We sell hobby drones to beginners through our own web shop, and every one travels by parcel.
We want a foldable GPS camera quadcopter for first-time fliers. Most returns come from broken propellers and batteries forced in wrongly.

1. Volume is 100,000 a year. We are an injection moulder with an assembly line. Our moulds open straight, without side slides, and nobody solders at final assembly.
2. Ready to fly, it weighs less than 250 g.
3. Folded, with propellers and battery in place, it fits a packing insert of 170 x 115 x 70 mm. It folds and opens by hand, without tools, and the arms stay open in flight.
4. It hovers for 12 minutes in still air on one charge of a removable 3.7 V lithium battery.
5. The battery charges from any USB-C supply within 5 hours. It must not reach its contacts upside down or back to front, and it must pass UN 38.3 for transport.
6. Two 720p cameras look the same way and tilt together, by remote control, from level to straight down. They send live pictures to a phone. The full tilt must also work while the drone stands on a flat floor.
7. It holds its place by satellite outdoors, and over a visible floor indoors.
8. It notices a wall at its own height ahead, behind or on either side before the propellers touch it.
9. It survives a 1 m drop in its carton. The customer can change a broken propeller blade with one small hand tool.

# The design

**What twelve minutes asks for**

I start with the battery, because it is the heaviest single unit. My piece-by-piece sum comes to about 205 g in the air, or 0.50 N a rotor, and I estimate 35 W in hover. Twelve minutes then takes 35 x 0.2 = 7.0 Wh. A 2,000 mAh cell holds 2.0 x 3.7 = 7.4 Wh, which leaves a twentieth in reserve. A 1,800 mAh cell would save 5 g and about a watt, but its 6.7 Wh would run out just short of 12 minutes.

The rotors are 121.5 mm across. Hover power rises as the diameter falls, so 90 mm rotors would need about 46 W and land in less than 10 minutes. Boards, cameras and lights take 0.91 x 3.7 = 3.4 W, so each motor gets 7.9 W. At 65 % efficiency and an estimated 8,200 rpm it gives 5.1 W, which is its rated 6 mN m. I choose bought 1503 outrunners, wound for one cell and driving directly. I estimate 0.8 N a rotor at full throttle, 1.6 times the weight.

**Folding four large rotors into a small box**

The motors stand 188 mm apart in front, 192 mm behind and 167 mm from front to rear. The arms are about 80 mm long, but their hinges are only 85.5 mm apart along the hull, so the folded arms must overlap. At one level, the rear motor cup would fold into the front hinge: it ends 9 mm from that hinge's axis, where cup and eye need 11.5 + 7.3 = 18.8 mm.

So I stack them. The rear arms sit low and fold forward first; the front arms sit 24 mm higher and fold back over them. A rear arm is 23.9 mm tall from the underside of its cup to the top of its blade screws, and the step just covers that. The front legs are therefore 28 mm long and the rear feet 4 mm.

A rigid propeller laid along the folded front arm would reach 106 mm behind the middle and make the package about 182 mm long. Each blade therefore swings on its own pivot and lies back along the arm. Spin throws it straight again. Folded, the craft measures 158 x 101 x 62.5 mm with blades and battery.

At 10,000 rpm a 0.7 g blade with its centre 28 mm out pulls 0.0007 x 1,047² x 0.028 = 21.5 N. It runs on a hardened M2 shoulder screw. If that load acts 2.5 mm above the bell, the 1.5 mm thread relief sees about 160 MPa in bending. Tightening to 0.15 N m adds about 375 N / 1.77 mm² = 210 MPa, and class 10.9 yields at 900. The screw bottoms on its shoulder, so tightening it can't clamp the blade. One 1.5 mm hexagon key changes a blade. The blades are moulded in nylon, which fills the 0.3 mm trailing edge and bends in a knock.

**A hinge that stays open**

A latch and button on each arm would add moving pieces in four places. Instead the eye turns on a hollow 7 mm post, over a waisted acetal ring with two ridges. Grooves under the eye catch the ridges when the arm is open and when it is folded. I estimate 0.07 N m to leave a groove. The motor's reaction tries to turn the arm with 0.009 N m at most. A braced shoulder stops the open arm from turning further.

Full thrust bends the post with 0.8 x 81.5 = 65 N mm. Its hollow section has a modulus of about 30 mm³ at the root, so the stress is 2 MPa. A screw up through each post draws the top shell down onto it, which holds the post at both ends.

Each arm is a channel closed from below by a cover that carries the leg. Three wires run inside it from the motor, round the hub and up out of the eye. A slack loop takes up the folding before a clip holds them. The motors come with loose crimp contacts, which go through the arm first and then into their plug, so nobody solders on the line.

**The hull around the battery**

A battery strapped under the belly would need longer legs and leave its contacts exposed. Mine slides in from the tail, through a tunnel between chassis and belly cover, and stands 16 mm out as a grip. Its lower edges are bevelled and the tunnel's corners are filled to match, so an upside-down pack stops at the mouth. Back to front, the 1.4 mm guards on its lid meet the deck, which clears the pack by only 0.3 mm.

The USB-C socket is on the pack's front end, so the pack has to come out to charge. A 0.5 A charger takes 4 hours plus the final taper. It sheds about (5 - 3.7) x 0.5 = 0.65 W, so a partition stands between it and the cell. The pack also has a 20 A fuse and its own protection.

One 33 x 97 mm main board on the deck carries the flight controller and four speed controllers. The battery plug is soldered under it beforehand and reaches down through the deck, which saves heavy supply leads.

**Seeing and sensing**

The servo sits inside the camera head, since the nose floor just above leaves no room for one. Its horn is fixed to the bracket, so the head turns itself. The leads leave through the idle hollow trunnion. A 7 g head 10 mm out of balance needs 0.7 mN m; the servo is rated at 8.

The head's lowest corner swings on a radius of √(10² + 13²) = 16.4 mm about an axis 19.5 mm up. That leaves 3.1 mm over the floor.

The top shell is painted, and a metallic paint would shade the GPS patch, so an unpainted polycarbonate panel covers an opening above it. The compass sits at the front of the hood, about 44 mm ahead of the battery plug and its current. A flow camera looks down through the belly for indoor use.

Four infrared receivers, one a side, would be the plain way to sense walls. I use four emitters that flash in turn and one receiver under a clear dome, whose cone turns level echoes downward. The flash that comes back tells the side.

**Making and putting together**

At this volume every plastic piece is injection moulded. ABS serves for shells, arms and cases, since it takes paint, glue, ultrasonic welding and thread-forming screws. Clear and lit pieces are polycarbonate. To do without slides, I split the camera head and its bearings on the tilt axis, leave the arms open below, and run the turret's eyes out to the rim as notches.

Arms, camera, turret and battery are built first. The rear arms go on the belly cover and the chassis is set down between them. Front arms, boards and fascia follow, then the top shell with its six screws from below, the turret, the blades and the battery. For service the top shell comes off the same way.

**Against the brief**

- Volume and tooling: met. Each moulded piece opens along one line, and final assembly needs no soldering; the cell's leads are soldered earlier, when the packs are built.
- Under 250 g: met, at about 205 g by my piece-by-piece sum. That mass holds the thrust margin down to 1.6.
- Folded size: met, at 158 x 101 x 62.5 mm in 170 x 115 x 70 mm. Folding needs no tool. In flight an estimated 0.07 N m holds each arm against 0.009, but that isn't shown for the loosest hinge. The detent torque is to be tested at both ends of the hinge's tolerance; at the tight end the arm turns stiffly. If a hand can't fold it there, or the loosest hinge lets go, the hinge's heights need closer tolerances, since changing the shim's 0.2 mm preload helps one end and harms the other.
- Twelve minutes: not shown. I reckon with 30 W at 185 g, which grows to 30 x (205/185)^1.5 = 35 W at 205 g. The cell then lasts 7.4 Wh / 35 W = 12.7 minutes to empty. That is a thin reserve on an estimated power, and no cell should be run empty. Hover power and usable charge are to be measured; if they fall short, the mass must come down or the cell grow.
- Battery: keyed both ways, met. Charging time and UN 38.3 are to be tested. To charge from any USB-C supply, the pack's board needs a 5.1 kΩ pull-down on each CC pin, which the model doesn't show yet.
- Cameras: 0 to 90°, met. Floor clearance is 3.1 mm nominally, but I estimate under 0.5 mm with the loosest hinges, so it is to be tested there. If the head touches, all four legs must grow, for which the folded height leaves 7.5 mm. The video link is also to be tested.
- Holding place: to be tested. The opening over the GPS patch is about 9 mm long and the patch 18 mm, so half of it lies under paint. Before release the opening must grow to the patch's length, or the paint be specified free of metal.
- Walls: to be tested. The blades reach 0.16 m ahead of the turret and as far to each side, and I expect echoes from about 0.4 m. That leaves little room to brake: the speed that allows a stop within 0.4 - 0.16 = 0.24 m has to be worked out and made the controller's limit, or the emitters must reach further.
- Carton drop: to be tested. Blade change with one key: met, but nothing in the shape stops a customer from fitting a blade of the wrong hand, which blows upward and can flip the craft at take-off, close to its pilot. So blades and arms carry raised dots that must match: one for counter-clockwise, two for clockwise. Dots only warn, so the hazard stays open until the two hands have different pivots, down to the thread in the bell. The controller must also stop all rotors as soon as the craft tips at take-off; that isn't in the model yet, and is to be tried with a wrong blade at each corner. The blade screws are held by thread-locker, so each spare blade comes with a fresh, coated screw, in a bag printed with its dots.

design.py (build123d, millimetres) builds the pieces and their assembly, and ends with product, the parts list, where each made piece names the folder of its shop programs. Its other words: bodies: what moves as one, the first standing still; joins: how the copies of a body hold; joints: a tree, each at 0 in the pose drawn; stops: copies that meet at the end of a range; cables: drawn only; order: each copy with the way it comes from, and how far; show: about six seconds of the product at work; bends: pressed aside as the other moves; limbs: a latch, tab or flap that bends as part of its piece; yearly: how many are made in a year; spec: the ratings, loads, sizes and flows of such a product; drives: what moves each axis; tools: tool points with their payload; balances: it walks, flies, swims or balances. Part 1 of 3:

FILE: design.py
"""Folding GPS camera quadcopter: four folding arms, four outrunners with loose blades, a tilting camera.

The nose points to -y, so +x is the craft's left. Shells are drawn in the airframe's coordinates,
arms along +x from their pivot, and the small units about their own axes.
"""

import math
from collections import namedtuple
from functools import cache, partial

from build123d import *


# ---------------------------------------------------------------- moulding
WALL = 1.0
SHELL = 1.2
DRAFT = 1.0
FINE_DRAFT = 0.6  # ribs, bosses and bores
PLAY = 0.1
LEAD_IN = 0.4

# ---------------------------------------------------------------- thread-forming screws
Screw = namedtuple("Screw", "d head head_h pilot clear boss well")
BIG = Screw(d=1.7, head=3.2, head_h=1.4, pilot=1.3, clear=1.9, boss=3.6, well=3.7)
SMALL = Screw(d=1.4, head=2.7, head_h=1.15, pilot=1.1, clear=1.6, boss=3.1, well=3.1)

# ---------------------------------------------------------------- levels of the airframe
WING_Z, WING_TOP, BELLY_Z, BELLY_TOP = 3.6, 5.8, 5.2, 6.3
HULL_Z = 9.0  # seam between belly cover and chassis
DECK_Z, DECK_TOP = 23.9, 25.0  # roof of the battery tunnel
FLOOR_Z, FLOOR_TOP = 30.8, 31.9  # floor of the nose
SHELF_Z, SHELF_TOP = 30.3, 31.4  # it is sunk under the front hinges
CHIN_TOP = 33.0
RIM_Z = 41.5  # lower edge of the hood

# ---------------------------------------------------------------- arms; heights count from the underside of the cup
Arm = namedtuple("Arm", "pivot z sweep reach fold root_z root_top rise drop lug lug_in leg shelf")  # an arm folds until its cup meets the body
FRONT = Arm(pivot=(25.5, -36), z=28, sweep=-33, reach=81.5, fold=117.15, root_z=5.6, root_top=12.3, rise=(18, 22), drop=(14.5, 20.5), lug=-14, lug_in=0, leg=28, shelf=SHELF_TOP)
REAR = Arm(pivot=(27, 49.5), z=4, sweep=28, reach=78, fold=-115.4, root_z=4, root_top=11.4, rise=(19.5, 25), drop=(21, 27), lug=22, lug_in=2.2, leg=4, shelf=WING_TOP)
BEAM_HALF, BEAM_Z, BEAM_TOP, BEAM_EDGE, BEAM_BEVEL = 4.5, 0.5, 13, 1.5, 30
EYE_R, EYE_RISE, EYE_PLATE = 7.3, 0.2, 1.5
FLARE_HALF, FLARE_IN, FLARE_OUT = 7.1, 9, 18  # the beam widens into the eye over these lengths
CUP_R, CUP_SEAM, CUP_TOP, CUP_WALL = 11.5, 3.5, 11.5, 1.2
MOTOR_SEAT, MOTOR_FLOOR = 8.5, 1.2
LUG = [(9.5, -4.4), (14.2, -2.9), (14.2, 2.9), (9.5, 4.4)]
LUG_ROOM = [(11.6, -2.5), (13, -2), (13, 2), (11.6, 2.5)]
LEG_ROOT = [(7.8, -3.0), (10.2, -3.7), (13.9, -2.7), (13.9, 2.7), (10.2, 3.7), (7.8, 3.0)]
LEG_TIP = [(8.2, -1.4), (9.4, -1.8), (11.5, -1.4), (11.5, 1.4), (9.4, 1.8), (8.2, 1.4)]
LEG_CORE = 19
COVER_SCREWS = [(11.5, -0.7), (46, 0)]  # along and across the beam
COVER_WELL = 1.3
ROOT_WALL, ROOT_END = 1.7, 34  # wall of the channel at its root, and where it has thinned to WALL
WIRE_D, WIRE_R, WIRE_ANGLE = 0.8, 5.45, 160  # where the phase wires leave the eye

# ---------------------------------------------------------------- hinges
POST_D, POST_BORE, HUB_D = 7.0, 7.2, 9.3
POST_FLOOR, POST_PROUD = 1.6, 1.5
COLLAR_D, SHIM_ROOM, END_PLAY = 8.3, 2.2, 0.3  # the shim presses the eye up against the top shell, so the play lies under it
SHIM_IN, SHIM_OUT, SHIM_FOOT, SHIM_T = 4.3, 6.9, 1.1, 0.8
SHIM_PEG_D, SHIM_PEG_R = 1.4, 5.6
SHIM_CORNER, RIDGE_RADII = 1, (5.7, 6.7)  # the ring's square opening leaves four springy waists; the ridges stand on its outer part
HEEL_D, HEEL_PEG_D, HEEL_FLANK = 2.5, 1.8, 30  # the shim's heel fills the play behind the post; its thicker peg lets the shim in one way only
CATCH, SHIM_PRELOAD, RIDGE_HALF, RIDGE_FLANK = 0.3, 0.2, 0.25, 50  # the arm leaves a detent at about 0.07 N m
STOP_H, BRACE_T, STRUT_T = 5.1, 1.6, 2.8

# ---------------------------------------------------------------- motor and propeller
BELL_R, BELL_Z, BELL_TOP = 9, 3, 10.5
CAN_WALL = 0.7  # the steel can closes the magnets' flux
MOTOR_PCD, MOTOR_THREAD, MOTOR_PITCH = 12, 1.6, 0.35
SHAFT_D, BEARING_D, BEARING_H, BEARING_ZS = 1.5, 4, 2, (0.3, 6)
TEETH, MAGNETS, STATOR_R, STACK_Z, STACK_H = 9, 12, 7.5, 3.9, 3
BLADE_PIVOT, BLADE_HUB_D, BLADE_HUB_H = 4.75, 5.6, 4.6
PIN_D, PIN_HEAD_D, PIN_HEAD_H, PIN_SHOULDER = 2.8, 3.7, 1.2, 3.7
PIN_SOCKET, PIN_SOCKET_DEPTH = 1.5, 1.0  # hexagon key 1.5
PIN_THREAD, PIN_PITCH, PIN_REACH, PIN_RELIEF, BLADE_PLAY = 2, 0.4, 2.4, 1.5, 0.2
BLADE_PITCH, BLADE_EDGE = 65, 0.3
DOT_D, DOT_H, DOT_IN, DOT_PITCH = 1.6, 0.4, 16, 3  # one dot marks counter-clockwise blades and their arms, two mark clockwise ones
# aerofoil behind its round nose: share of the chord, share of the thickness that exceeds the trailing edge's
AEROFOIL = [(0.05, 0.45), (0.15, 0.85), (0.3, 1), (0.6, 0.87), (0.85, 0.55), (1, 0)]
BLADE_SWING = (-130.2, 132.7)  # back and forward from straight, until the blade meets its twin
STOW_ANGLE = 14  # between the stowed blades and their arm
# station, leading edge, trailing edge, thickness
BLADE_ROWS = [(2.0, 1.6, -1.6, 2.6), (4.5, 2.6, -2.7, 2.0), (8, 4.6, -5.1, 1.5), (13, 6.0, -7.3, 1.2), (20, 6.5, -8.2, 1.1),
              (28, 6.4, -7.9, 1.1), (36, 5.8, -6.8, 1.0), (44, 4.7, -5.1, 1.0), (50, 3.8, -3.8, 0.9), (56, 2.7, -2.2, 0.8)]

# ---------------------------------------------------------------- top shell
# y, crown, half width of the valley, of the outer crease and of the side, height of the valley's bank
HOOD_ROWS = [(-74, 44.3, 8.5, 18, 30.0, 0.15), (-64, 45.6, 11.2, 20.5, 30.2, 0.45), (-54, 46.5, 13.3, 23.3, 30.9, 0.8), (-43, 47.1, 15.0, 25.4, 31.8, 0.9),
             (-32, 47.4, 16.5, 26.6, 32.3, 0.8), (-22, 47.5, 17.8, 26.8, 32.2, 0.55), (-12, 47.1, 18.6, 26.0, 31.4, 0.3), (0, 45.3, 18.4, 24.6, 30.0, 0.15)]
HOOD_PLAN = [(0, -70.7), (16.2, -70.1), (28.6, -61.3), (36, -30), (34.5, -15), (27, -7.2), (18, -2), (0, -2)]
RIM_KNEE, RIM_RISE = -47, 0.07  # ahead of this y the hood's edge climbs over the fascia
FLANK_Y = 0  # behind this y the cabin's sides reach down to the deck
# y, crown, half width of the roof
CABIN_ROWS = [(-19, 46.6, 19.4), (-10, 48.5, 18.6), (-1, 50.0, 17.5), (10, 50.8, 16.6), (24, 50.7, 15.8), (39, 49.8, 15.4), (54, 48.0, 15.2), (70, 44.6, 14.8)]
CABIN_FOOT = [(0, -17), (21, -17), (21.4, 6), (24.2, 28), (23.3, 38), (22.4, 56), (20.6, 57.5), (20.4, 62.5), (18.6, 65.8), (15, 67), (0, 67)]
CABIN_HEAD = [(0, -16.5), (19.6, -16.5), (19.3, 6), (18, 26), (18, 36), (18.3, 46.5), (16.8, 49), (16.4, 57.5), (15, 61.5), (12.5, 63.2), (0, 63.2)]
CABIN_HEAD_Z, ROOF_WALL, ROOF_RECESS = 52, 1.35, 0.35
# pillars beside the white panel, which run out along the roof: y, inner and outer edge, height
PILLAR_ROWS = [(-14.6, 17.9, 19.5, 46.8), (-11, 17.8, 19.3, 48.6), (-1, 17.3, 18.6, 50.3), (10, 16.6, 17.7, 50.8), (24, 15.9, 16.7, 50.4), (39, 15.1, 15.5, 49.0)]
FENDER_Z = (16, 23.2, DECK_TOP + SHELL)
FENDER_PLANS = ([(17, 26.5), (29.8, 34.2), (33.8, 38), (33.9, 53.5), (30.6, 59.3), (17, 63)],
                [(17, 27.5), (29.2, 35.0), (32.7, 38.4), (33.3, 52.2), (29.9, 56.9), (17, 61.2)],
                [(17, 30.5), (28, 36.8), (30.6, 39.2), (31.2, 50.4), (28.6, 53.6), (17, 57.4)])
PANEL = [(0, 0), (9, 0.5), (17, 2.2), (15, 11.9), (8, 12.9), (0, 13.2)]
PANEL_PLANE = Plane((0, -14.8, 46.3), (1, 0, 0), (0, -math.sin(math.radians(10)), math.cos(math.radians(10))))
BUTTON_Y, BUTTON_R, TONGUE_HALF, TONGUE_ROOT, SLIT = -24, 4.3, 2.9, -17.2, 1.0
TONGUE_T = 0.9  # thinned from below
STRIPE_HALF, STRIPE_Y, STRIPE_END_Z, STRIPE_T, STRIPE_ROUND, STRIPE_PEGS = 1.3, -30.8, 37.6, 1.1, 0.6, (-36, -60.2)
NOSE_POST, NOSE_POST_D, NOSE_POST_TOP = (24.3, -52.5), 6, 40

# ---------------------------------------------------------------- nose
FASCIA_FOOT = [(0, -73.4), (19.1, -73.0), (26.9, -67.2), (28.9, -56), (30.3, -44)]
FASCIA_HEAD = [(0, -69.9), (15.8, -69.4), (28.3, -60.4), (30.2, -53), (31.0, -44)]
FASCIA_HEAD_Z, FASCIA_END = 44, -48
GRILLE_PITCH, GRILLE_W, GRILLE_Z = 3, 1.4, (35.9, 41.8)
GRILLE_FRAME = [(0, 33.9), (14.6, 33.9), (17.2, 35.6), (18.6, 39.9), (26.7, 39.8), (27.0, 41.3), (15.3, 41.8), (14.0, 35.9), (13.3, 34.9), (0, 34.9)]
LAMP, LAMP_W, LAMP_R, LAMP_L, LAMP_BACK = (24.6, 36.8), 3.2, 1, 4.9, -62.4
LAMP_POCKET, LAMP_POCKET_DEPTH = [(18.4, 35.4), (26.8, 34.1), (26.8, 39), (19.9, 39)], 0.25
GUIDE_BACK, LIGHT_BOARD_Y, LIGHT_BOARD, LIGHT_SOCKET = -61, -59.8, (52, 9.4, 0.8), (5, 1.4)

# ---------------------------------------------------------------- chassis and belly
HULL_HALF, HULL_WALL, HULL_FRONT, HULL_REAR, STEP_Y = 19, 1.1, -49.5, 65.5, -27
TUNNEL_HALF = HULL_HALF - HULL_WALL
SHELF_PLAN = [(31.4, -47.5), (32.6, -37), (31.2, -31.6), (26.8, -28.6), (19.3, -27.6), (0, -27.6)]
LEDGE_PLAN = [(0, -8), (19, -8), (21.2, -4), (21.4, 6), (24.3, 24), (24.3, 26.5), (0, 26.5)]
BELLY_SCREW, BELLY_BOSS_Z = (15.6, -44), 6.8
VENT_PITCH, VENT_W = 3, 1.4
CABLE_HOLE, VIDEO_HOLE = (-18, -59.2), (0, -46.3)
FRONT_CLIP, REAR_CLIP, CLIP_GAP, CLIP_D = (16, -48), (19.55, 50.8), 0.75, 2  # they pinch the phase wires, which lie slack between eye and clip
GUIDE_RIB, GUIDE_RIB_Y = 0.15, (-3, 4, 9)  # centres the battery before its socket meets the blades
PLUG_WAY = (3.2, 5.4)  # lets a 3-way JST SH plug through

# ---------------------------------------------------------------- boards and modules
MAIN_BOARD, MAIN_Y, MAIN_Z = (33, 97, 1.0), 7.5, 33
MAIN_SCREWS = [(x, y) for y in (-12, 32.2) for x in (13.5, -13.5)]
FRONT_SOCKET, REAR_SOCKET, MOTOR_POLES, MOTOR_SOCKET_H = (11.2, -35), (11.2, 55.2), 1.5, 2  # mouths of the motors' sockets, Molex Pico-Lock
SOCKETS = {"servo": (-3.5, -38.1), "video": (0, -31.6), "lights": (3.5, -38.1), "gps": (9.5, 14.5), "turret": (12.2, 25.5), "antenna": (0, 33)}
SOCKET_H, CORE_D = 4.3, 0.6  # upright JST SH, 1 mm pitch, with 30 AWG cores; the leads end at their crimps and the plugs' housings aren't drawn
SWITCH_Y, SWITCH_H, SWITCH_GAP, SWITCH_TRAVEL = -26.8, 1.6, 0.25, 0.15  # Omron B3U-1000P
BAROMETER, FOAM, FOAM_R, FOAM_COLLAR, FOAM_HOLE = (-9, 14), (8, 8, 2), 1, 1.5, (4, 4)
GPS_BOARD, GPS_Y, GPS_Z, GPS_SCREWS = (28, 25, 0.8), -7.5, 39.6, [(11.6, -10.2), (-11.6, 10.2)]
COMPASS_BOARD, COMPASS_Y, COMPASS_Z, COMPASS_PEGS = (14, 8, 0.8), -53, 43, [(5, 0), (-5, 0)]
VIDEO_BOARD, VIDEO_Y, VIDEO_Z, VIDEO_SCREWS = (26, 22, 0.8), -33, 19, [(10.6, -1), (-10.6, -1)]
# on its underside, where a finger reaches them through the open belly: width, length, x, y, height
VIDEO_SOCKETS = {"antenna": (2.6, 2.6, -10.5, -8.5, -1.25), "cameras": (10, 3, -3, -8.5, -1.2), "supply": (7, 3, 7, -8.5, -2.9), "flow": (8, 3, 0, 8.5, -1.2)}
FLOW_BOARD, FLOW_Y, FLOW_Z, FLOW_SCREWS = (19, 10, 0.8), -18, 10.8, [(7.2, 0), (-7.2, 0)]
ANTENNA_D, ANTENNA_SADDLES = 3, (0.1, 0.36)  # the saddles stand at these shares of the length
VIDEO_ANTENNA_L, VIDEO_FEED = 27, (-7, -52, FLOOR_TOP + 2.5)  # half a wave at 5 GHz, across the nose
CONTROL_ANTENNA_L, CONTROL_FEED = 54, (-11.5, 59, 43)  # half a wave at 2.4 GHz, along the roof

# ---------------------------------------------------------------- battery
PACK, PACK_Y, PACK_Z = (35, 86, 17.2), -4.5, BELLY_TOP + PLAY
PACK_SOLE, KEY_PLAY = 15.2, 0.4  # half width between its bevelled lower edges, which key it in the tunnel
GRIP_YS, GRIP = (72.8, 75.2, 77.6), (1.2, 1.3)
DIRECTOR = (0.5, 0.3)  # energy director of the ultrasonic weld, as moulded
CELL, CELL_Y, PARTITION_Y, PARTITION_TOP = (32, 58, 12), 22.5, 18.9, 14
PACK_BOARD, PACK_BOARD_Y, PACK_BOARD_Z, CHARGE_LAMP = (32, 16, 1.0), 9.4, 11.4, (-1, -0.8)
PACK_SCREWS, CELL_PADS, SENSOR_PADS = [(12.4, 5.2), (-12.4, 5.2)], [(-8, 4.6), (8.6, 4.6)], [(14.6, 1.8), (14.6, 0)]
SOCKET, SOCKET_X, USB_X, USB_W = (11, 7, 3.6), -5.5, 8.5, 9.4  # the USB-C receptacle's shell is 8.94 x 3.26
PLUG, BLADE_CONTACT, CONTACT_X, FUNNEL = (12, 5.2), (0.6, 5, 2.2), 2.5, 0.6
LATCH_HALF, LATCH_T, LATCH_ROOT, LATCH_Y, LATCH_H, LATCH_SWING = 6, 2, 53, 67, 1.4, 5.5
LATCH_TIP, LATCH_PLAY, LATCH_RIBS, LID_RIB, GUARD_Y, GUARD_H = 1.1, 0.4, (43, LATCH_ROOT - SHELL / 2), 2, 72.5, 1.4
PACK_TOP, LATCH_NOTCH, PLUG_Z = PACK[2] - WALL, 3.4, PACK_Z + PACK_BOARD_Z + PACK_BOARD[2] + SOCKET[2] / 2

# ---------------------------------------------------------------- camera; the head's sizes count from its axis
TILT_Y, TILT_Z, TILT_RANGE = -66.5, 19.5, 90
# distance ahead of the axis, half width above and below, top, bottom, corner radius
HEAD_FRONT = [(0, 13, 12.6, 9.8, -13.3, 4), (5, 12.85, 12.1, 9.7, -13.2, 4), (10, 10, 7.9, 9.6, -13, 3)]
HEAD_BACK = [(0, 13, 12.6, 9.8, -13.3, 4), (-4, 12.9, 12.5, 8.9, -13.1, 4), (-7, 12.2, 11.8, 6.8, -11.8, 3.6), (-8.5, 11, 10.6, 4.8, -9.8, 3)]
# walls by which each section of the hollow lies further in, narrower and lower
FRONT_HOLLOW, BACK_HOLLOW = [(1, 1, 1), (0.3, 1, 1), (2.7, -0.3, 1)], [(1, 1, 1), (0.3, 1, 1), (0.3, 1, 1), (1, 0.5, 0.5)]
FACE_PLATE = [(0, -10.3), (6.7, -10.3), (7.2, -0.6), (8.7, 8.5), (0, 8.5)]
FACE_SUNK, BEZEL_FOOT, BEZEL_SIDE = 0.8, (6.9, -12.2), 0.3  # the face lies in a bevelled bezel, whose sill is wide
WINDOW_D, WINDOW_FLAT, WINDOW_ZS = 6.2, 2.9, (4.5, -5.8)
TRUNNION_D, TRUNNION_BORE, TRUNNION_END = 7, 5, 16
HEAD_SCREWS, HEAD_SEAT = [(8.4, 5.6), (-9, -7)], 4.7  # their heads lie so far behind the seam
HEAD_DOWELS, DOWEL_D, DOWEL_L = [(-8.4, 5.6), (9.9, -7.5)], 1.4, 1.6
LENS_BODY, LENS_BARREL = 7.2, 5
SERVO_X, SERVO_NOSE, SERVO_HALF, SERVO_LOW = (-5.5, 8), 11.3, 3.5, -11.3
SPLINE_D, SPLINE_ROOT, SPLINE_TEETH, SPLINE_END, SPLINE_PRESS = 3, 2.6, 12, 14, 0.03
HORN_D, HORN_X, HORN_T, HORN_SCREW = 4.8, (11.5, 16.3, 19.6), 1.4, (18, 6.2)  # its hub's end, its arm's two faces
CHEEK_IN, CHEEK_OUT, CHEEK_R, CHEEK_BOSS, CHEEK_BOSS_R = 14.8, 21.2, 8, 23.8, 5.6
CHEEK_BACK, NECK_FRONT, NECK_H = 11.5, -1.5, FLOOR_Z - TILT_Z
CHEEK_SCREW, CHEEK_SEAT, BRACKET_SCREW = (18, -5.4), 1.8, (18, 1.3)
SPIGOT_D, SPIGOT_H, CHEEK_TONGUE = 3, 0.7, 1.5

# ---------------------------------------------------------------- obstacle turret; heights count from its seat
TURRET_Y, TURRET_Z, TURRET, TURRET_R = 20.8, 51, (25.6, 28), 6.5
TURRET_EAVE, TURRET_TOP, TURRET_CROWN = 7, 9.2, (15, 18.5)
EMITTER_Z, EMITTER_D, DOME_D, DOME_Y, DOME_COLLAR = 4.1, 2, 3, 2, 5
DOME_FLANGE, DOME_FLAT = 0.5, 1.7  # the dome's flange stays clear of the receiver under it, and has a flat for the gate
EMITTER_IN, SHROUD, RECEIVER_WELL = 2, (5.4, 1), (8.8, 6)  # the emitters stand so far inside the board's edge, in shrouds so wide and so far behind them
TURRET_BOARD, TURRET_BOARD_Z, TURRET_SCREWS = (21.5, 24, 0.8), 2.3, [(6, -6.4), (-6, 6.4)]
TURRET_PLUG, TURRET_PLUG_DEPTH, SNAP_HALF, BARB, BARB_RAMP = (12, 7), 8.5, 3, 0.55, 60
TURRET_KEYS, KEYWAY, KEY_T, KEY_L = (2, 4), 1.3, 2, 7.5  # widths of the front and the rear key
TURRET_EAR = (1.1, 2.6)  # stands so far out of each side, and is twice so wide

CUT, KEEP = Mode.SUBTRACT, Mode.INTERSECT
ON_BASE = (Align.CENTER, Align.CENTER, Align.MIN)


# ================================================================ sketches and features

def slope(degrees):
    return math.tan(math.radians(degrees))


def polar(r, degrees, centre=(0, 0)):
    return centre[0] + r * math.cos(math.radians(degrees)), centre[1] + r * math.sin(math.radians(degrees))


def turned(points, degrees, centre=(0, 0)):
    c, s = polar(1, degrees)
    return [(centre[0] + x * c - y * s, centre[1] + x * s + y * c) for x, y in points]


def flipped(points):
    return [(-x, y) for x, y in reversed(points)]


def pair(spot):
    return [spot, (-spot[0], spot[1])]


def whole(half):
    """A symmetric outline from its half on the +x side."""
    return half + flipped([p for p in half if p[0]])


def span(x0, x1, y0, y1):
    return [(x0, y0), (x1, y0), (x1, y1), (x0, y1)]


def centred(size, x=0, y=0):
    return span(x - size[0] / 2, x + size[0] / 2, y - size[1] / 2, y + size[1] / 2)


def bar(a, b, thick):
    """Plan of a wall from a to b."""
    return turned(span(0, math.dist(a, b), -thick / 2, thick / 2), math.degrees(math.atan2(b[1] - a[1], b[0] - a[0])), a)


def inset(points, by):
    """The outline with each of its sides moved inward."""
    sides = list(zip(points, points[1:] + points[:1]))
    hand = math.copysign(1, sum(a[0] * b[1] - a[1] * b[0] for a, b in sides))
    normals = [Vector(a[1] - b[1], b[0] - a[0]).normalized() * hand for a, b in sides]
    shifts = [(m + n) * (by / (1 + m.dot(n))) for m, n in zip(normals[-1:] + normals, normals)]
    return [(x + s.X, y + s.Y) for (x, y), s in zip(points, shifts)]


def sketch(points, z=0, r=0, on=Plane.XY):
    """An outline at height z over a plane, its sharp corners rounded to r."""
    face = Face(Wire.make_polygon([(x, y, z) for x, y in points]))
    if r:
        bend = lambda a, b, c: (Vector(*b) - Vector(*a)).get_angle(Vector(*c) - Vector(*b))
        sharp = [b for a, b, c in zip(points[-1:] + points, points, points[1:] + points[:1]) if bend(a, b, c) > 30]
        face = face.fillet_2d(r, [v for v in face.vertices() if any(math.dist((v.X, v.Y), p) < 1e-5 for p in sharp)])
    return on * face


def pad(points, z0, z1, draft=DRAFT, r=0, on=Plane.XY, mode=Mode.ADD):
    """Extrudes an outline from z0 to z1; it narrows on the way by the draft."""
    if not draft:
        return extrude(sketch(points, z0, r, on), z1 - z0, on.z_dir, mode=mode)
    lean = abs(z1 - z0) * slope(draft)
    return loft([sketch(points, z0, r, on), sketch(inset(points, lean), z1, r and r - lean, on)], ruled=True, mode=mode)


def boss(spots, d, z0, z1, draft=FINE_DRAFT, on=Plane.XY, mode=Mode.ADD):
    """Round bosses from z0, where they are d across, to z1."""
    radii = [d / 2, d / 2 - abs(z1 - z0) * slope(draft)][:: 1 if z1 > z0 else -1]
    with Locations(*[on.location * Pos(x, y, min(z0, z1)) for x, y in spots]):
        if draft:
            Cone(*radii, abs(z1 - z0), align=ON_BASE, mode=mode)
        else:
            Cylinder(d / 2, abs(z1 - z0), align=ON_BASE, mode=mode)


pocket, bore = partial(pad, mode=CUT), partial(boss, mode=CUT)
hole, window = partial(bore, draft=0), partial(pocket, draft=0)


def profile(points, half=60, on=Plane.YZ, mode=Mode.ADD):
    """A side view, extruded right across."""
    pad(points, -half, half, 0, on=on, mode=mode)


def lathe(points, axis=Axis.Z, mode=Mode.ADD):
    """Revolves an outline of (radius, height) about z, or of (length, radius) about x."""
    revolve(sketch(points, on=Plane.XZ), axis, mode=mode)


def lead_in(spots, d, z, way, size=LEAD_IN, on=Plane.XY):
    """Chamfers the mouths of holes that go in from height z, upward (1) or downward (-1)."""
    bore(spots, d + 2 * (size + PLAY), z - way * PLAY, z + way * (size + PLAY), 45, on=on)


def peg(spots, d, z0, z1, draft=0, tip=LEAD_IN, on=Plane.XY):
    """Round pegs from z0 to their chamfered ends at z1."""
    neck = z1 - math.copysign(tip, z1 - z0)
    boss(spots, d, z0, neck, draft, on)
    boss(spots, d - 2 * abs(neck - z0) * slope(draft), neck, z1, 40, on)


def screw_post(spots, d, z0, z1, floor_z):
    """Hollow posts: the screw goes up inside and its head bears under the top."""
    peg(spots, d, z0, z1, FINE_DRAFT)
    bore(spots, BIG.well, z1 - POST_FLOOR, floor_z - 1, -FINE_DRAFT)
    hole(spots, BIG.clear, z1 - POST_FLOOR - 1, z1 + 1)


def other_hand(part, about=Plane.XZ):
    with BuildPart() as mirrored:
        add(part)
        mirror(about=about, mode=Mode.REPLACE)
    return mirrored.part


# ================================================================ hinges

def eye_top(arm):
    return arm.z + arm.root_top + EYE_RISE


def post_top(arm):
    return eye_top(arm) + POST_PROUD


def beside_arm(arm, points):
    """Points of the left arm's plan, with +y on its folding side, in the airframe."""
    hand = math.copysign(1, arm.fold)
    return turned([(s, t * hand) for s, t in points], arm.sweep, arm.pivot)


def outer_flare(s):
    return FLARE_HALF - (FLARE_HALF - BEAM_HALF) * min(s / FLARE_OUT, 1)


def hinge_seat(arm, floor_z, anchor):
    """On both shelves: the post with its collar, the shim's peg holes and the shoulder that stops the open arm, braced to an anchor."""
    boss(pair(arm.pivot), COLLAR_D, arm.shelf - PLAY, arm.shelf + SHIM_ROOM - END_PLAY, DRAFT)
    screw_post(pair(arm.pivot), POST_D, arm.shelf, post_top(arm), floor_z)
    for spot, d in zip(beside_arm(arm, [(SHIM_PEG_R, 0), (-SHIM_PEG_R, 0)]), (SHIM_PEG_D, HEEL_PEG_D)):
        hole(pair(spot), d + PLAY, floor_z - 1, arm.shelf + PLAY)
    lean = (arm.root_z - BEAM_Z + SHIM_ROOM) * slope(DRAFT)
    *stop, knee = beside_arm(arm, [(s, lean - outer_flare(s) - back) for s, back in ((4, 0), (9.5, 0), (9.3, 2), (3.6, 2.4), (7.8, 1))])
    for hand in (list, flipped):
        pad(hand(stop), arm.shelf - PLAY, arm.shelf + STOP_H)
        pad(hand(bar(knee, anchor, BRACE_T)), arm.shelf - PLAY, arm.shelf + STOP_H)


def ridges(crest, foot, radii, angle, deeper=0, mode=Mode.ADD):
    """Two opposite ridges or grooves of a detent between two heights. They widen outward, so that their flanks bear along their length."""
    section = whole([(RIDGE_HALF + (crest - z) / slope(RIDGE_FLANK), z) for z in (foot, crest + deeper)])
    for way in (angle, angle + 180):
        on = Plane((0, 0, 0), (*polar(1, way + 90), 0), (*polar(1, way), 0))
        loft([sketch([(x * r / SHIM_PEG_R, z) for x, z in section], r, on=on) for r in radii], ruled=True, mode=mode)


# ================================================================ top shell

def curve(points, y):
    """An edge across the craft at y through (x, z) points: a line, an arc or a spline."""
    points = [Vector(x, y, z) for x, z in points]
    return Edge.make_line(*points) if len(points) == 2 else Edge.make_three_point_arc(*points) if len(points) == 3 else Edge.make_spline(points)


def cross_section(y, crown, runs):
    """A closed, symmetric section: an arc over the crown, then runs of points down the side."""
    first, last = runs[0][0], runs[-1][-1]
    right = [curve(run, y) for run in runs]
    left = [curve(flipped(run), y) for run in reversed(runs)]
    return Face(Wire([curve([(-first[0], first[1]), (0, crown), first], y), *right, curve(pair(last), y), *left]))


@cache
def hood_form(wall):
    """The hood as a solid, so far under its skin: a shallow valley between two banks that roll over into the sides."""
    sections = []
    for y, crown, valley, crease, side, bank in HOOD_ROWS:
        z, x = crown - wall, side - wall
        foot, crest = (valley, z - 0.35), (valley + 2.2, z - 0.45 + bank)
        fold_line = (crease - 0.2 * wall, z - 1.0 + bank * 0.8)
        edge = (x - 0.3, crown - 4.4 - 0.2 * wall)
        fender = ((crest[0] + fold_line[0]) / 2, (crest[1] + fold_line[1]) / 2 + 0.1)
        roll = (fold_line[0] + 0.66 * (edge[0] - fold_line[0]), fold_line[1] + 0.36 * (edge[1] - fold_line[1]))
        sections.append(cross_section(y, z, [[foot, crest], [crest, fender, fold_line], [fold_line, roll, edge], [edge, (x + 0.3, 34 - wall)]]))
    with BuildPart() as hood:
        loft(sections)
        pad(inset(whole(HOOD_PLAN), wall - 0.4), 30, 50, 2, mode=KEEP)
    return hood.part


@cache
def roof_form(wall):
    sections = []
    for y, crown, half in CABIN_ROWS:
        z = crown - wall
        edge, bevel = (half - 0.35 * wall, z - 0.5), (half + 1.7 - 0.6 * wall, crown - 1.8 - 0.8 * wall)
        skirt = (half + 14 - wall, crown - 21 - 0.4 * wall)
        sections.append(cross_section(y, z, [[edge, bevel], [bevel, skirt], [skirt, (skirt[0], 12)]]))
    with BuildPart() as roof:
        loft(sections)
    return roof.part


@cache
def cabin_form(wall, roof_wall):
    foot, head = (inset(whole(plan), wall) for plan in (CABIN_FOOT, CABIN_HEAD))
    with BuildPart() as cabin:
        loft([sketch(foot, DECK_TOP), sketch(head, CABIN_HEAD_Z)], ruled=True)
        add(roof_form(roof_wall), mode=KEEP)
    return cabin.part


@cache
def fender_form(wall):
    """Both rear fenders, which cover the eyes of the rear arms."""
    zs = (FENDER_Z[0] - wall, FENDER_Z[1] - 0.4 * wall, FENDER_Z[2] - wall)
    with BuildPart() as fenders:
        loft([sketch(inset(plan, wall * k), z) for plan, z, k in zip(FENDER_PLANS, zs, (1, 1, 0.55))], ruled=True)
        mirror(about=Plane.YZ)
    return fenders.part


def pillars():
    sections = [sketch([(inner - 2, top - 3), (outer + 0.4, top - 3), (outer, top - 0.15), (inner, top)], -y, on=Plane.XZ) for y, inner, outer, top in PILLAR_ROWS]
    with BuildPart() as both:
        loft(sections)
        mirror(about=Plane.YZ)
    return both.part


def under_hood(lift=0):
    """Side view of the room under the hood's edge, where the fascia and the front arms lie."""
    return [(-90, 0), (FLANK_Y + 1 + lift / 20, 0), (FLANK_Y + lift / 20, RIM_Z + lift), (RIM_KNEE, RIM_Z + lift), (-90, RIM_Z + lift + RIM_RISE * (RIM_KNEE + 90))]


def crown_at(y):
    """Height of the hood's centre line."""
    near = sorted(HOOD_ROWS, key=lambda row: abs(row[0] - y))[:3]
    return sum(a[1] * math.prod((y - b[0]) / (a[0] - b[0]) for b in near if b is not a) for a in near)


def fascia_at(z):
    """y of the fascia's centre line."""
    return FASCIA_FOOT[0][1] + (FASCIA_HEAD[0][1] - FASCIA_FOOT[0][1]) * (z - FLOOR_TOP) / (FASCIA_HEAD_Z - FLOOR_TOP)


def stripe_bed(lift=0):
    """The line that the light stripe lies on, from the power button to the hood's lip."""
    lip = HOOD_PLAN[0][1]
    return [(y, crown_at(y) - 0.2 + lift) for y in (STRIPE_Y, (STRIPE_Y + lip) / 2, lip - 0.1)]


def panel_outline(gap=0):
    return inset(whole(PANEL), -gap)


def gps_spots():
    return [(x, y + GPS_Y) for x, y in GPS_SCREWS]


def compass_spots():
    return [(x, y + COMPASS_Y) for x, y in COMPASS_PEGS]


def turret_socket():
    """Plan of the turret's socket in the roof, with a narrow keyway in front and a wide one behind"""
    x, y = TURRET_PLUG[0] / 2, TURRET_PLUG[1] / 2
    front, rear = ((w + PLAY) / 2 for w in TURRET_KEYS)
    return [(a, b + TURRET_Y) for a, b in whole([(front, -y - KEYWAY), (front, -y), (x, -y), (x, y), (rear, y), (rear, y + KEYWAY)])]


@cache
def make_top_shell():
    posts = [(FRONT.pivot, post_top(FRONT)), (REAR.pivot, post_top(REAR)), (NOSE_POST, NOSE_POST_TOP)]
    with BuildPart() as bosses:
        for arm, top in ((FRONT, 50), (REAR, FENDER_Z[2] - SHELL / 2)):
            boss(pair(arm.pivot), HUB_D - PLAY, eye_top(arm), top, -FINE_DRAFT)
            bore(pair(arm.pivot), POST_D, eye_top(arm), top + 1)
            lead_in(pair(arm.pivot), POST_D, eye_top(arm), 1)
        for (spot, z), top in zip(posts, (50, FENDER_Z[2] - SHELL / 2, 50)):
            boss(pair(spot), BIG.boss, z, top, -FINE_DRAFT)
        boss(gps_spots(), SMALL.boss, GPS_Z + GPS_BOARD[2], 52, -FINE_DRAFT)
        boss(compass_spots(), SMALL.boss, COMPASS_Z + COMPASS_BOARD[2], 50, -FINE_DRAFT)
        peg(compass_spots(), SMALL.d, COMPASS_Z + COMPASS_BOARD[2], COMPASS_Z - 0.5, tip=0.3)
        x, y, z = CONTROL_FEED
        for share in ANTENNA_SADDLES:
            pad(centred((ANTENNA_D + 2 * SHELL, SHELL), x, y - share * CONTROL_ANTENNA_L), z, 52, -FINE_DRAFT)
        hole([(x, z)], ANTENNA_D + 0.05, -y, CONTROL_ANTENNA_L / 2 - y, on=Plane.XZ)
        boss([(0, SWITCH_Y)], 2.2, MAIN_Z + MAIN_BOARD[2] + SWITCH_H + SWITCH_GAP, 50, -FINE_DRAFT)
        pad(inset(turret_socket(), -SHELL), TURRET_Z - TURRET_PLUG_DEPTH, 52, -DRAFT)
        pad(panel_outline(SHELL), -SHELL, 3, -12, on=PANEL_PLANE)
        add(hood_form(SHELL / 2) + cabin_form(SHELL / 2, ROOF_WALL / 2) + fender_form(SHELL / 2), mode=KEEP)
    with BuildPart() as fenders:
        add(fender_form(0))
        add(fender_form(SHELL), mode=CUT)
        pocket(inset(whole(CABIN_FOOT), -0.15), DECK_TOP, 10, -DRAFT)
    with BuildPart() as recess:
        pad(span(-13.2, 13.2, 12, 50), 44, 54, -3, r=4)
        add(roof_form(ROOF_RECESS), mode=CUT)
    with BuildPart() as neck:
        add(hood_form(TONGUE_T))
        pad(span(-TONGUE_HALF - 0.5, TONGUE_HALF + 0.5, BUTTON_Y + 2, TONGUE_ROOT - 0.2), 44, 50, 5, mode=KEEP)
    with BuildPart() as shell:
        add(hood_form(0))
        add(cabin_form(0, 0))
        add(pillars())
        add(fenders.part)
        add(hood_form(SHELL), mode=CUT)
        add(cabin_form(SHELL, ROOF_WALL), mode=CUT)
        profile(under_hood(), mode=CUT)
        add([recess.part, neck.part], mode=CUT)
        add(bosses.part)
        # seat and keyed socket of the turret
        pad(inset(centred(TURRET, 0, TURRET_Y), 2), TURRET_Z, TURRET_Z - 1.3, -5, r=TURRET_R - 2)
        pocket(turret_socket(), TURRET_Z - TURRET_PLUG_DEPTH - 0.2, TURRET_Z + 1, -FINE_DRAFT)
        pocket(turret_socket(), TURRET_Z - LEAD_IN, TURRET_Z + PLAY, -45)
        # rebate and window for the white panel
        pocket(panel_outline(PLAY), 0, 3, -12, r=2, on=PANEL_PLANE)
        window([(x, y + PANEL_PLANE.origin.Y - PLAY) for x, y in panel_outline(-2)], 44, 51)
        # power button on its tongue
        crown = crown_at(BUTTON_Y)
        boss([(0, BUTTON_Y)], 2 * BUTTON_R + 0.2, crown - 0.4, crown + 0.35, 25)
        bore([(0, BUTTON_Y)], 2 * BUTTON_R - 2.2, crown + 0.05, crown + 1, -25)
        boss([(0, BUTTON_Y - 0.8)], 1.4, crown, crown + 0.35, 35)
        with BuildSketch(Plane.XY.offset(44)):
            with Locations((0, BUTTON_Y)):
                Circle(BUTTON_R + SLIT)
                Rectangle(2 * (TONGUE_HALF + SLIT), TONGUE_ROOT - BUTTON_Y, align=(Align.CENTER, Align.MIN))
                Circle(BUTTON_R, mode=CUT)
                Rectangle(2 * TONGUE_HALF, 2 * BUTTON_R, align=(Align.CENTER, Align.MIN), mode=CUT)
        extrude(amount=6, mode=CUT)
        # bed and peg holes of the light stripe
        with BuildSketch(Plane.YZ):
            with BuildLine():
                bed = stripe_bed()
                ThreePointArc(*bed)
                Polyline(bed[2], (bed[2][0], 50), (STRIPE_Y, 50), bed[0])
            make_face()
        extrude(amount=STRIPE_HALF + PLAY, both=True, mode=CUT)
        for y in STRIPE_PEGS:
            window(centred((2 * STRIPE_HALF, 1.8), 0, y), 42, 49)
        for spot, z in posts:
            hole(pair(spot), BIG.pilot, z - 1, z + 3.9)
        hole(gps_spots(), SMALL.pilot, GPS_Z, GPS_Z + GPS_BOARD[2] + 4.2)
    return shell.part


def make_white_panel():
    """Unpainted window over the GPS patch."""
    with BuildPart() as panel:
        pad(panel_outline(), 0, SHELL, 0, r=1.9)
    return panel.part


def make_light_stripe():
    """Rounded light guide along the hood, lit through its front peg and through its nose, which hangs over the grille."""
    bed = stripe_bed()
    lip_y, lip_z = bed[2]
    end = (fascia_at(STRIPE_END_Z) - PLAY, STRIPE_END_Z)
    top = stripe_bed(STRIPE_T)[:2] + [(lip_y - STRIPE_T, lip_z + STRIPE_T - 0.15)]
    nose = [top[2], (lip_y - STRIPE_T, lip_z - 1.8), (end[0] - STRIPE_T, end[1])]
    with BuildPart() as stripe:
        with BuildSketch(Plane.YZ):
            with BuildLine():
                ThreePointArc(*bed)
                Spline(*top)
                Polyline(*nose, end, (lip_y, lip_z - 2.2), bed[2])
                Line(bed[0], top[0])
            make_face()
        extrude(amount=STRIPE_HALF, both=True)
        on_skin = lambda vertex: any(math.dist((vertex.Y, vertex.Z), spot) < 1e-5 for spot in nose + top)
        fillet([edge for edge in stripe.edges().filter_by(Axis.X, reverse=True) if all(map(on_skin, edge.vertices()))], STRIPE_ROUND)
        ends = STRIPE_HALF + 0.2
        pad(span(-ends, ends, -80, STRIPE_Y - 0.05), 30, 50, 0, r=ends - PLAY, mode=KEEP)
        pad(span(-ends, ends, STRIPE_END_Z + 0.05, 55), 0, 80, 0, r=ends - PLAY, on=Plane.XZ, mode=KEEP)
        for y in STRIPE_PEGS:
            profile(centred((1.6, 2), y, crown_at(y) - 0.8), STRIPE_HALF - PLAY)
    return stripe.part


# ================================================================ nose

@cache
def nose_form(wall, reach=0):
    """The nose as a solid, so far under the fascia's skin; reach prolongs it above and below."""
    foot, head = (inset(whole(plan), wall) for plan in (FASCIA_FOOT, FASCIA_HEAD))
    k = reach / (FASCIA_HEAD_Z - FLOOR_TOP)
    past = lambda a, b: [(p[0] + k * (p[0] - q[0]), p[1] + k * (p[1] - q[1])) for p, q in zip(a, b)]
    with BuildPart() as nose:
        loft([sketch(past(foot, head), FLOOR_TOP - reach), sketch(past(head, foot), FASCIA_HEAD_Z + reach)], ruled=True)
    return nose.part


def grille(gap, back):
    """Eight bars, the slot behind the stripe, and the frame that runs out into the two brows; all ahead of y = back."""
    low, high = GRILLE_Z
    with BuildPart() as lights:
        with BuildSketch(Plane.XZ.offset(-back)):
            with Locations(*[(k * GRILLE_PITCH, (low + high) / 2) for k in range(-4, 5) if k]):
                SlotOverall(high - low - 2 * gap, GRILLE_W - 2 * gap, rotation=90)
            with Locations((0, high - 1.7)):
                SlotOverall(3.4 - 2 * gap, GRILLE_W - 2 * gap, rotation=90)
            Polygon(*inset(whole(GRILLE_FRAME), gap), align=None)
        extrude(amount=20)
    return lights.part


def lamp_outline(spot=(0, 0), gap=0):
    return centred((LAMP_W + 2 * gap, LAMP_W + 2 * gap), *spot)


def lamp_pockets(wider=0):
    """The shallow pockets that the head lamps stand in."""
    with BuildPart() as pockets:
        for hand in (list, flipped):
            pad(hand(inset(LAMP_POCKET, -wider)), -GUIDE_BACK, 80, 0, r=0.8, on=Plane.XZ)
        add(nose_form(LAMP_POCKET_DEPTH + wider, 2), mode=CUT)
    return pockets.part


def make_fascia():
    top = lambda y: RIM_Z + RIM_RISE * (RIM_KNEE - y)
    with BuildPart() as sleeves:
        for spot in pair(LAMP):
            pad(lamp_outline(spot, WALL), -LAMP_BACK + WALL, 72, -FINE_DRAFT, r=LAMP_R + WALL, on=Plane.XZ)
        add(nose_form(SHELL / 2, 1), mode=KEEP)
    with BuildPart() as fascia:
        add(nose_form(0, 1))
        add(nose_form(SHELL, 2), mode=CUT)
        profile([(-76, FLOOR_TOP - 0.03), (FASCIA_END, FLOOR_TOP + 0.3), (FASCIA_END, top(FASCIA_END)), (-76, top(-76))], mode=KEEP)
        add(sleeves.part)
        add([grille(0, GUIDE_BACK + 3), lamp_pockets()], mode=CUT)
        for spot in pair(LAMP):
            pocket(lamp_outline(spot, 0.04), -LAMP_BACK, 75, FINE_DRAFT, r=LAMP_R, on=Plane.XZ)
    return fascia.part


def make_grille_guide():
    """One green light guide behind the fascia; its bars stand in the slots."""
    with BuildPart() as bars:
        add(grille(0.05, GUIDE_BACK))
        add(nose_form(0.15, 1), mode=KEEP)
        add(nose_form(SHELL + 0.5, 2), mode=CUT)
    with BuildPart() as guide:
        add(nose_form(SHELL + 0.03, 1))
        add(nose_form(2 * SHELL, 2), mode=CUT)
        pad(whole([(0, 33.4), (17.5, 33.4), (20.3, 39.5), (25, 39.5), (25, 41.7), (15, 42.3), (0, 42.3)]), -GUIDE_BACK, 78, 0, on=Plane.XZ, mode=KEEP)
        add(bars.part)
    return guide.part


def make_lamp_lens():
    """Light pipe of a head lamp, along z from its flange."""
    with BuildPart() as lens:
        pad(lamp_outline(gap=0.3), 0, WALL, 0, r=LAMP_R + 0.7)
        pad(lamp_outline(), WALL, LAMP_L, FINE_DRAFT, r=LAMP_R)
        fillet(lens.edges().group_by(Axis.Z)[-1], 0.8)
    return lens.part


# ================================================================ chassis and belly cover

def chin_outline(gap):
    return inset(whole(FASCIA_FOOT), -gap)[:4]


def video_spots():
    return [(x, y + VIDEO_Y) for x, y in VIDEO_SCREWS]


def plug_outline(gap=0):
    """Plan of the battery plug's housing, from the root of its blades."""
    return inset(span(-PLUG[0] / 2, PLUG[0] / 2, -PLUG[1], 0), -gap)


def wire_clips():
    """Two posts on the nose's floor and a round finger beside the deck's edge, on each side."""
    (x, y), (rear_x, rear_y), finger = FRONT_CLIP, REAR_CLIP, DECK_TOP - DECK_Z
    for way in (1, -1):
        peg(pair((x, y + way * (CLIP_GAP + CLIP_D) / 2)), CLIP_D, FLOOR_TOP - PLAY, FLOOR_TOP + 3)
    out = rear_x + (CLIP_GAP + finger) / 2 - 0.03
    boss(pair((out, DECK_Z + finger / 2)), finger - 0.04, -rear_y - 2, 3.5 - rear_y, 0, on=Plane.XZ)
    for hand in (list, flipped):
        pad(hand(span(HULL_HALF - 0.5, out + finger / 2, rear_y + 1.3, rear_y + 3.3)), DECK_Z, DECK_TOP, 0)

@cache
def make_chassis():
    """Battery tunnel and deck, with the raised floor of the nose that carries the front hinges; only the chin shows."""
    with BuildPart() as room:
        pad(span(-TUNNEL_HALF, TUNNEL_HALF, HULL_FRONT + HULL_WALL, HULL_REAR + 3), HULL_Z, FLOOR_Z, FINE_DRAFT)
        profile([(STEP_Y - 1.2, FLOOR_Z + 1), (STEP_Y - 1.05, DECK_Z), (80, DECK_Z), (80, FLOOR_Z + 1)], mode=CUT)
    with BuildPart() as chassis:
        pad(span(-HULL_HALF, HULL_HALF, HULL_FRONT, HULL_REAR), HULL_Z, FLOOR_TOP, -FINE_DRAFT)
        profile([(STEP_Y - 0.15, FLOOR_TOP + 1), (STEP_Y, DECK_TOP), (80, DECK_TOP), (80, FLOOR_TOP + 1)], mode=CUT)
        add(room.part, mode=CUT)
        pad(whole(LEDGE_PLAN), DECK_Z, DECK_TOP, 0)
        # nose floor, with the chin and two ribs that hold the fascia's foot between them
        floor = whole(chin_outline(WALL + PLAY) + SHELF_PLAN)
        pad(floor, FLOOR_Z, FLOOR_TOP, 0)
        chin = whole(chin_outline(WALL + PLAY) + [SHELF_PLAN[0]])
        pad(chin, FLOOR_TOP, CHIN_TOP - 0.3, 0)
        pad(chin, CHIN_TOP - 0.3, CHIN_TOP, 45)
        window(inset(whole(FASCIA_FOOT), -PLAY), FLOOR_TOP, CHIN_TOP + 1)
        window(centred((3.4, 1.2), 0, FASCIA_FOOT[0][1] + 0.4), FLOOR_TOP - 0.15, FLOOR_TOP + 1)  # room for the fascia's gate
        for x in (10, -10):
            pad(centred((6, WALL), x, FASCIA_FOOT[0][1] + 2.35), FLOOR_TOP, CHIN_TOP, 0)
        # side walls under the hood, hinges and the posts of the nose
        wall = span(HULL_HALF - 1.6, HULL_HALF, STEP_Y - 0.5, FLANK_Y + 2)
        sunk_x, sunk_y = (v - SHIM_OUT - 0.3 for v in FRONT.pivot)
        for hand in (list, flipped):
            pad(hand(SHELF_PLAN[:-1] + [(sunk_x - SHELL, y) for _, y in (SHELF_PLAN[-1], SHELF_PLAN[0])]), SHELF_Z, FLOOR_Z, 0)
            window(hand(span(sunk_x, 40, sunk_y, STEP_Y + 3)), SHELF_TOP, FLOOR_TOP + 1, r=2)
            pad(hand(wall), DECK_TOP - PLAY, RIM_Z - 0.3, FINE_DRAFT)
        hinge_seat(FRONT, SHELF_Z, NOSE_POST)
        screw_post(pair(NOSE_POST), NOSE_POST_D, FLOOR_TOP, NOSE_POST_TOP, FLOOR_Z)
        # bosses for the main board, the video board and the belly cover
        boss(MAIN_SCREWS, SMALL.boss, MAIN_Z, DECK_TOP - PLAY, -FINE_DRAFT)
        hole(MAIN_SCREWS, SMALL.pilot, MAIN_Z - 7, MAIN_Z + 1)
        for y in (SWITCH_Y - 2, SOCKETS["servo"][1] - 1.5):  # these bear the board under the power switch and the front sockets
            pad(centred((12, SHELL), 0, y), FLOOR_TOP - PLAY, MAIN_Z, 0)
        boss(video_spots(), SMALL.boss, VIDEO_Z + VIDEO_BOARD[2], FLOOR_Z + PLAY, -FINE_DRAFT)
        hole(video_spots(), SMALL.pilot, VIDEO_Z, VIDEO_Z + 7)
        boss(pair(BELLY_SCREW), BIG.boss, BELLY_BOSS_Z + WALL, FLOOR_Z + PLAY, -FINE_DRAFT)
        corner = span(BELLY_SCREW[0], HULL_HALF - 0.5, BELLY_SCREW[1] - 0.5, BELLY_SCREW[1] + 0.5)
        for hand in (list, flipped):
            pad(hand(corner), HULL_Z + 2, FLOOR_Z + PLAY, -FINE_DRAFT)
        hole(pair(BELLY_SCREW), BIG.pilot, BELLY_BOSS_Z, BELLY_BOSS_Z + 7)
        # ribs that centre the battery, clips for the phase wires, slots for the light board, saddles for the video antenna
        start, knee, end = GUIDE_RIB_Y
        rib = [(HULL_HALF - 0.6, start), (HULL_HALF - 0.6, end), (TUNNEL_HALF + 0.05, end), (TUNNEL_HALF - GUIDE_RIB, knee), (TUNNEL_HALF - GUIDE_RIB, start)]
        for hand in (list, flipped):
            pad(hand(rib), HULL_Z + 1, DECK_Z + PLAY, -FINE_DRAFT)
        wire_clips()
        for x in (10, -10):
            pad(centred((1.4, 3.6), x, LIGHT_BOARD_Y + LIGHT_BOARD[2] / 2), FLOOR_TOP - PLAY, FLOOR_TOP + 2.6, 0)
        window(span(-12, 12, LIGHT_BOARD_Y - 0.15, LIGHT_BOARD_Y + LIGHT_BOARD[2] + 0.05), FLOOR_TOP, FLOOR_TOP + 4)
        x, y, z = VIDEO_FEED
        for share in ANTENNA_SADDLES:
            pad(centred((2, ANTENNA_D + 2 * WALL), x + share * VIDEO_ANTENNA_L, y), FLOOR_TOP - PLAY, z, 0)
        hole([(y, z)], ANTENNA_D + 0.05, x, x + VIDEO_ANTENNA_L / 2, on=Plane.YZ)
        # camera screws, cable ways, the window that backs the battery plug, the battery's latch and lightening holes
        hole(pair((BRACKET_SCREW[0], TILT_Y + BRACKET_SCREW[1])), BIG.clear, FLOOR_Z - 1, FLOOR_TOP + 1)
        window(centred(PLUG_WAY, *CABLE_HOLE), FLOOR_Z - 1, FLOOR_TOP + 1, r=0.5)
        window(centred((14, 3.6), *VIDEO_HOLE), FLOOR_Z - PLAY, FLOOR_TOP + 1, r=1)
        seat = [(x + SOCKET_X, y + PACK_Y) for x, y in plug_outline(PLAY)]
        window(seat, DECK_Z - 1, DECK_TOP + 1)
        pocket(seat, DECK_TOP - LEAD_IN, DECK_TOP + PLAY, -45)
        window(centred((2 * CONTACT_X + 2.6, BLADE_CONTACT[1] + 2), SOCKET_X, PACK_Y + BLADE_CONTACT[1] / 2), DECK_Z - 1, DECK_TOP + 1, r=0.5)
        window(span(-LATCH_HALF, LATCH_HALF, PACK_Y + LATCH_Y - 3.5, PACK_Y + LATCH_Y + LATCH_PLAY), DECK_Z - 1, DECK_TOP + 1)
        hole([(x, y) for y in (9, 21, 33, 45) for x in (-6.5, 6.5)], 9, DECK_Z - 1, DECK_TOP + 1)
    return chassis.part


def flow_spots():
    return [(x, y + FLOW_Y) for x, y in FLOW_SCREWS]


@cache
def make_belly_cover():
    """Floor of the battery tunnel, with the rear hinges on its wings, vents and the flow camera's window"""
    anchor = (HULL_HALF - WALL, HULL_REAR - 2)
    wing = [(anchor[0], 37)] + [polar(EYE_R, a, REAR.pivot) for a in (-90, -60, -30, 0)] + beside_arm(REAR, [(9.8, -5), (9.6, -8)]) + [(anchor[0], anchor[1] + 1.2)]
    with BuildPart() as belly:
        pad(span(-HULL_HALF, HULL_HALF, HULL_FRONT, HULL_REAR), BELLY_Z, HULL_Z, 0)
        chamfer(belly.edges().group_by(Axis.Z)[0], 0.4)
        for hand in (list, flipped):
            pad(hand(wing), WING_Z, WING_TOP, 0)
        hinge_seat(REAR, WING_Z, anchor)
        window(span(-TUNNEL_HALF, TUNNEL_HALF, HULL_FRONT + HULL_WALL, HULL_REAR + 1), BELLY_TOP, HULL_Z + 1)
        window(span(-HULL_HALF - 2 * PLAY, HULL_HALF + 2 * PLAY, 0, HULL_REAR + 1), HULL_Z, DECK_Z)
        for hand in (list, flipped):
            for y in (-34, -12):
                pad(hand(span(TUNNEL_HALF - HULL_WALL, TUNNEL_HALF + 0.01, y - 2, y + 2)), BELLY_TOP, HULL_Z + 1.5)
            # a pack that is upside down meets this key at the tunnel's mouth
            x = PACK_SOLE + KEY_PLAY - PLAY
            pad(hand([(x, BELLY_TOP), (TUNNEL_HALF, BELLY_TOP), (TUNNEL_HALF, BELLY_TOP + TUNNEL_HALF - x)]), -HULL_REAR, 8 - HULL_REAR, 0, on=Plane.XZ)
        # the chassis' two bosses are its pilots
        boss(pair(BELLY_SCREW), BIG.well + 2 * WALL, BELLY_TOP - PLAY, HULL_Z, 0)
        hole(pair(BELLY_SCREW), BIG.boss + PLAY, BELLY_BOSS_Z + WALL, HULL_Z + 1)
        lead_in(pair(BELLY_SCREW), BIG.boss + PLAY, HULL_Z, -1, 0.3)
        hole(pair(BELLY_SCREW), BIG.well, BELLY_Z - 1, BELLY_BOSS_Z)
        hole(pair(BELLY_SCREW), BIG.clear, BELLY_Z, HULL_Z + 1)
        boss(flow_spots(), SMALL.boss, FLOW_Z, BELLY_TOP - PLAY, -FINE_DRAFT)
        hole(flow_spots(), SMALL.pilot, FLOW_Z - 4, FLOW_Z + 1)
        hole([(0, FLOW_Y)], LENS_BARREL + 0.8, BELLY_Z - 1, BELLY_TOP + 1)
        with BuildSketch(Plane.XY.offset(BELLY_Z - 1)):
            with Locations((0, -34.5), (0, 8), (0, 32)):
                with GridLocations(VENT_PITCH, 0, 8, 1):
                    SlotOverall(18, VENT_W, rotation=90)
        extrude(amount=3, mode=CUT)
    return belly.part


# ================================================================ arms, drawn to fold toward +y

def beam_section(arm, s, wall):
    inner = FLARE_HALF - (FLARE_HALF - BEAM_HALF) * min(s / FLARE_IN, 1)
    if wall and s < ROOT_END:
        wall += ROOT_WALL - WALL
    top = arm.root_top + (BEAM_TOP - arm.root_top) * min(max((s - arm.rise[0]) / (arm.rise[1] - arm.rise[0]), 0), 1) - wall
    low = -2 - wall
    side = lambda half, z: half - wall - (z - BEAM_Z) * slope(DRAFT)
    face = sketch([(-side(outer_flare(s), low), low), (side(inner, low), low), (side(inner, top), top), (-side(outer_flare(s), top), top)], s, on=Plane.YZ)
    return face.fillet_2d(max(BEAM_EDGE - wall, 0.3), face.vertices().sort_by(Axis.Z)[2:])


@cache
def beam_form(arm, wall):
    stations = sorted({0, FLARE_IN, FLARE_OUT, *arm.rise, ROOT_END if wall else 0, arm.reach - 8})
    with BuildPart() as beam:
        loft([beam_section(arm, s, wall) for s in stations], ruled=True)
    return beam.part


def underside(arm, lift=0):
    """Side view of the beam's lower edge, from behind the eye to beyond the cup."""
    return [(-12, arm.root_z + lift), (arm.drop[0] + lift / 3, arm.root_z + lift), (arm.drop[1] + lift / 3, BEAM_Z + lift), (arm.reach + 20, BEAM_Z + lift)]


def below(line):
    return line + [(line[-1][0], -40), (line[0][0], -40)]


def at_cup(arm, points):
    return turned([(r - arm.lug_in, t) for r, t in points], arm.lug, (arm.reach, 0))


def motor_spots(arm):
    return [polar(MOTOR_PCD / 2, a, (arm.reach, 0)) for a in (0, 120, 240)]


def cover_screws(arm):
    """Place of each screw of the cover, and the height of the cover's underside there."""
    cup = polar(7, -math.copysign(60, arm.lug), (arm.reach, 0))
    return list(zip([*COVER_SCREWS, cup], (arm.root_z, BEAM_Z, 0)))
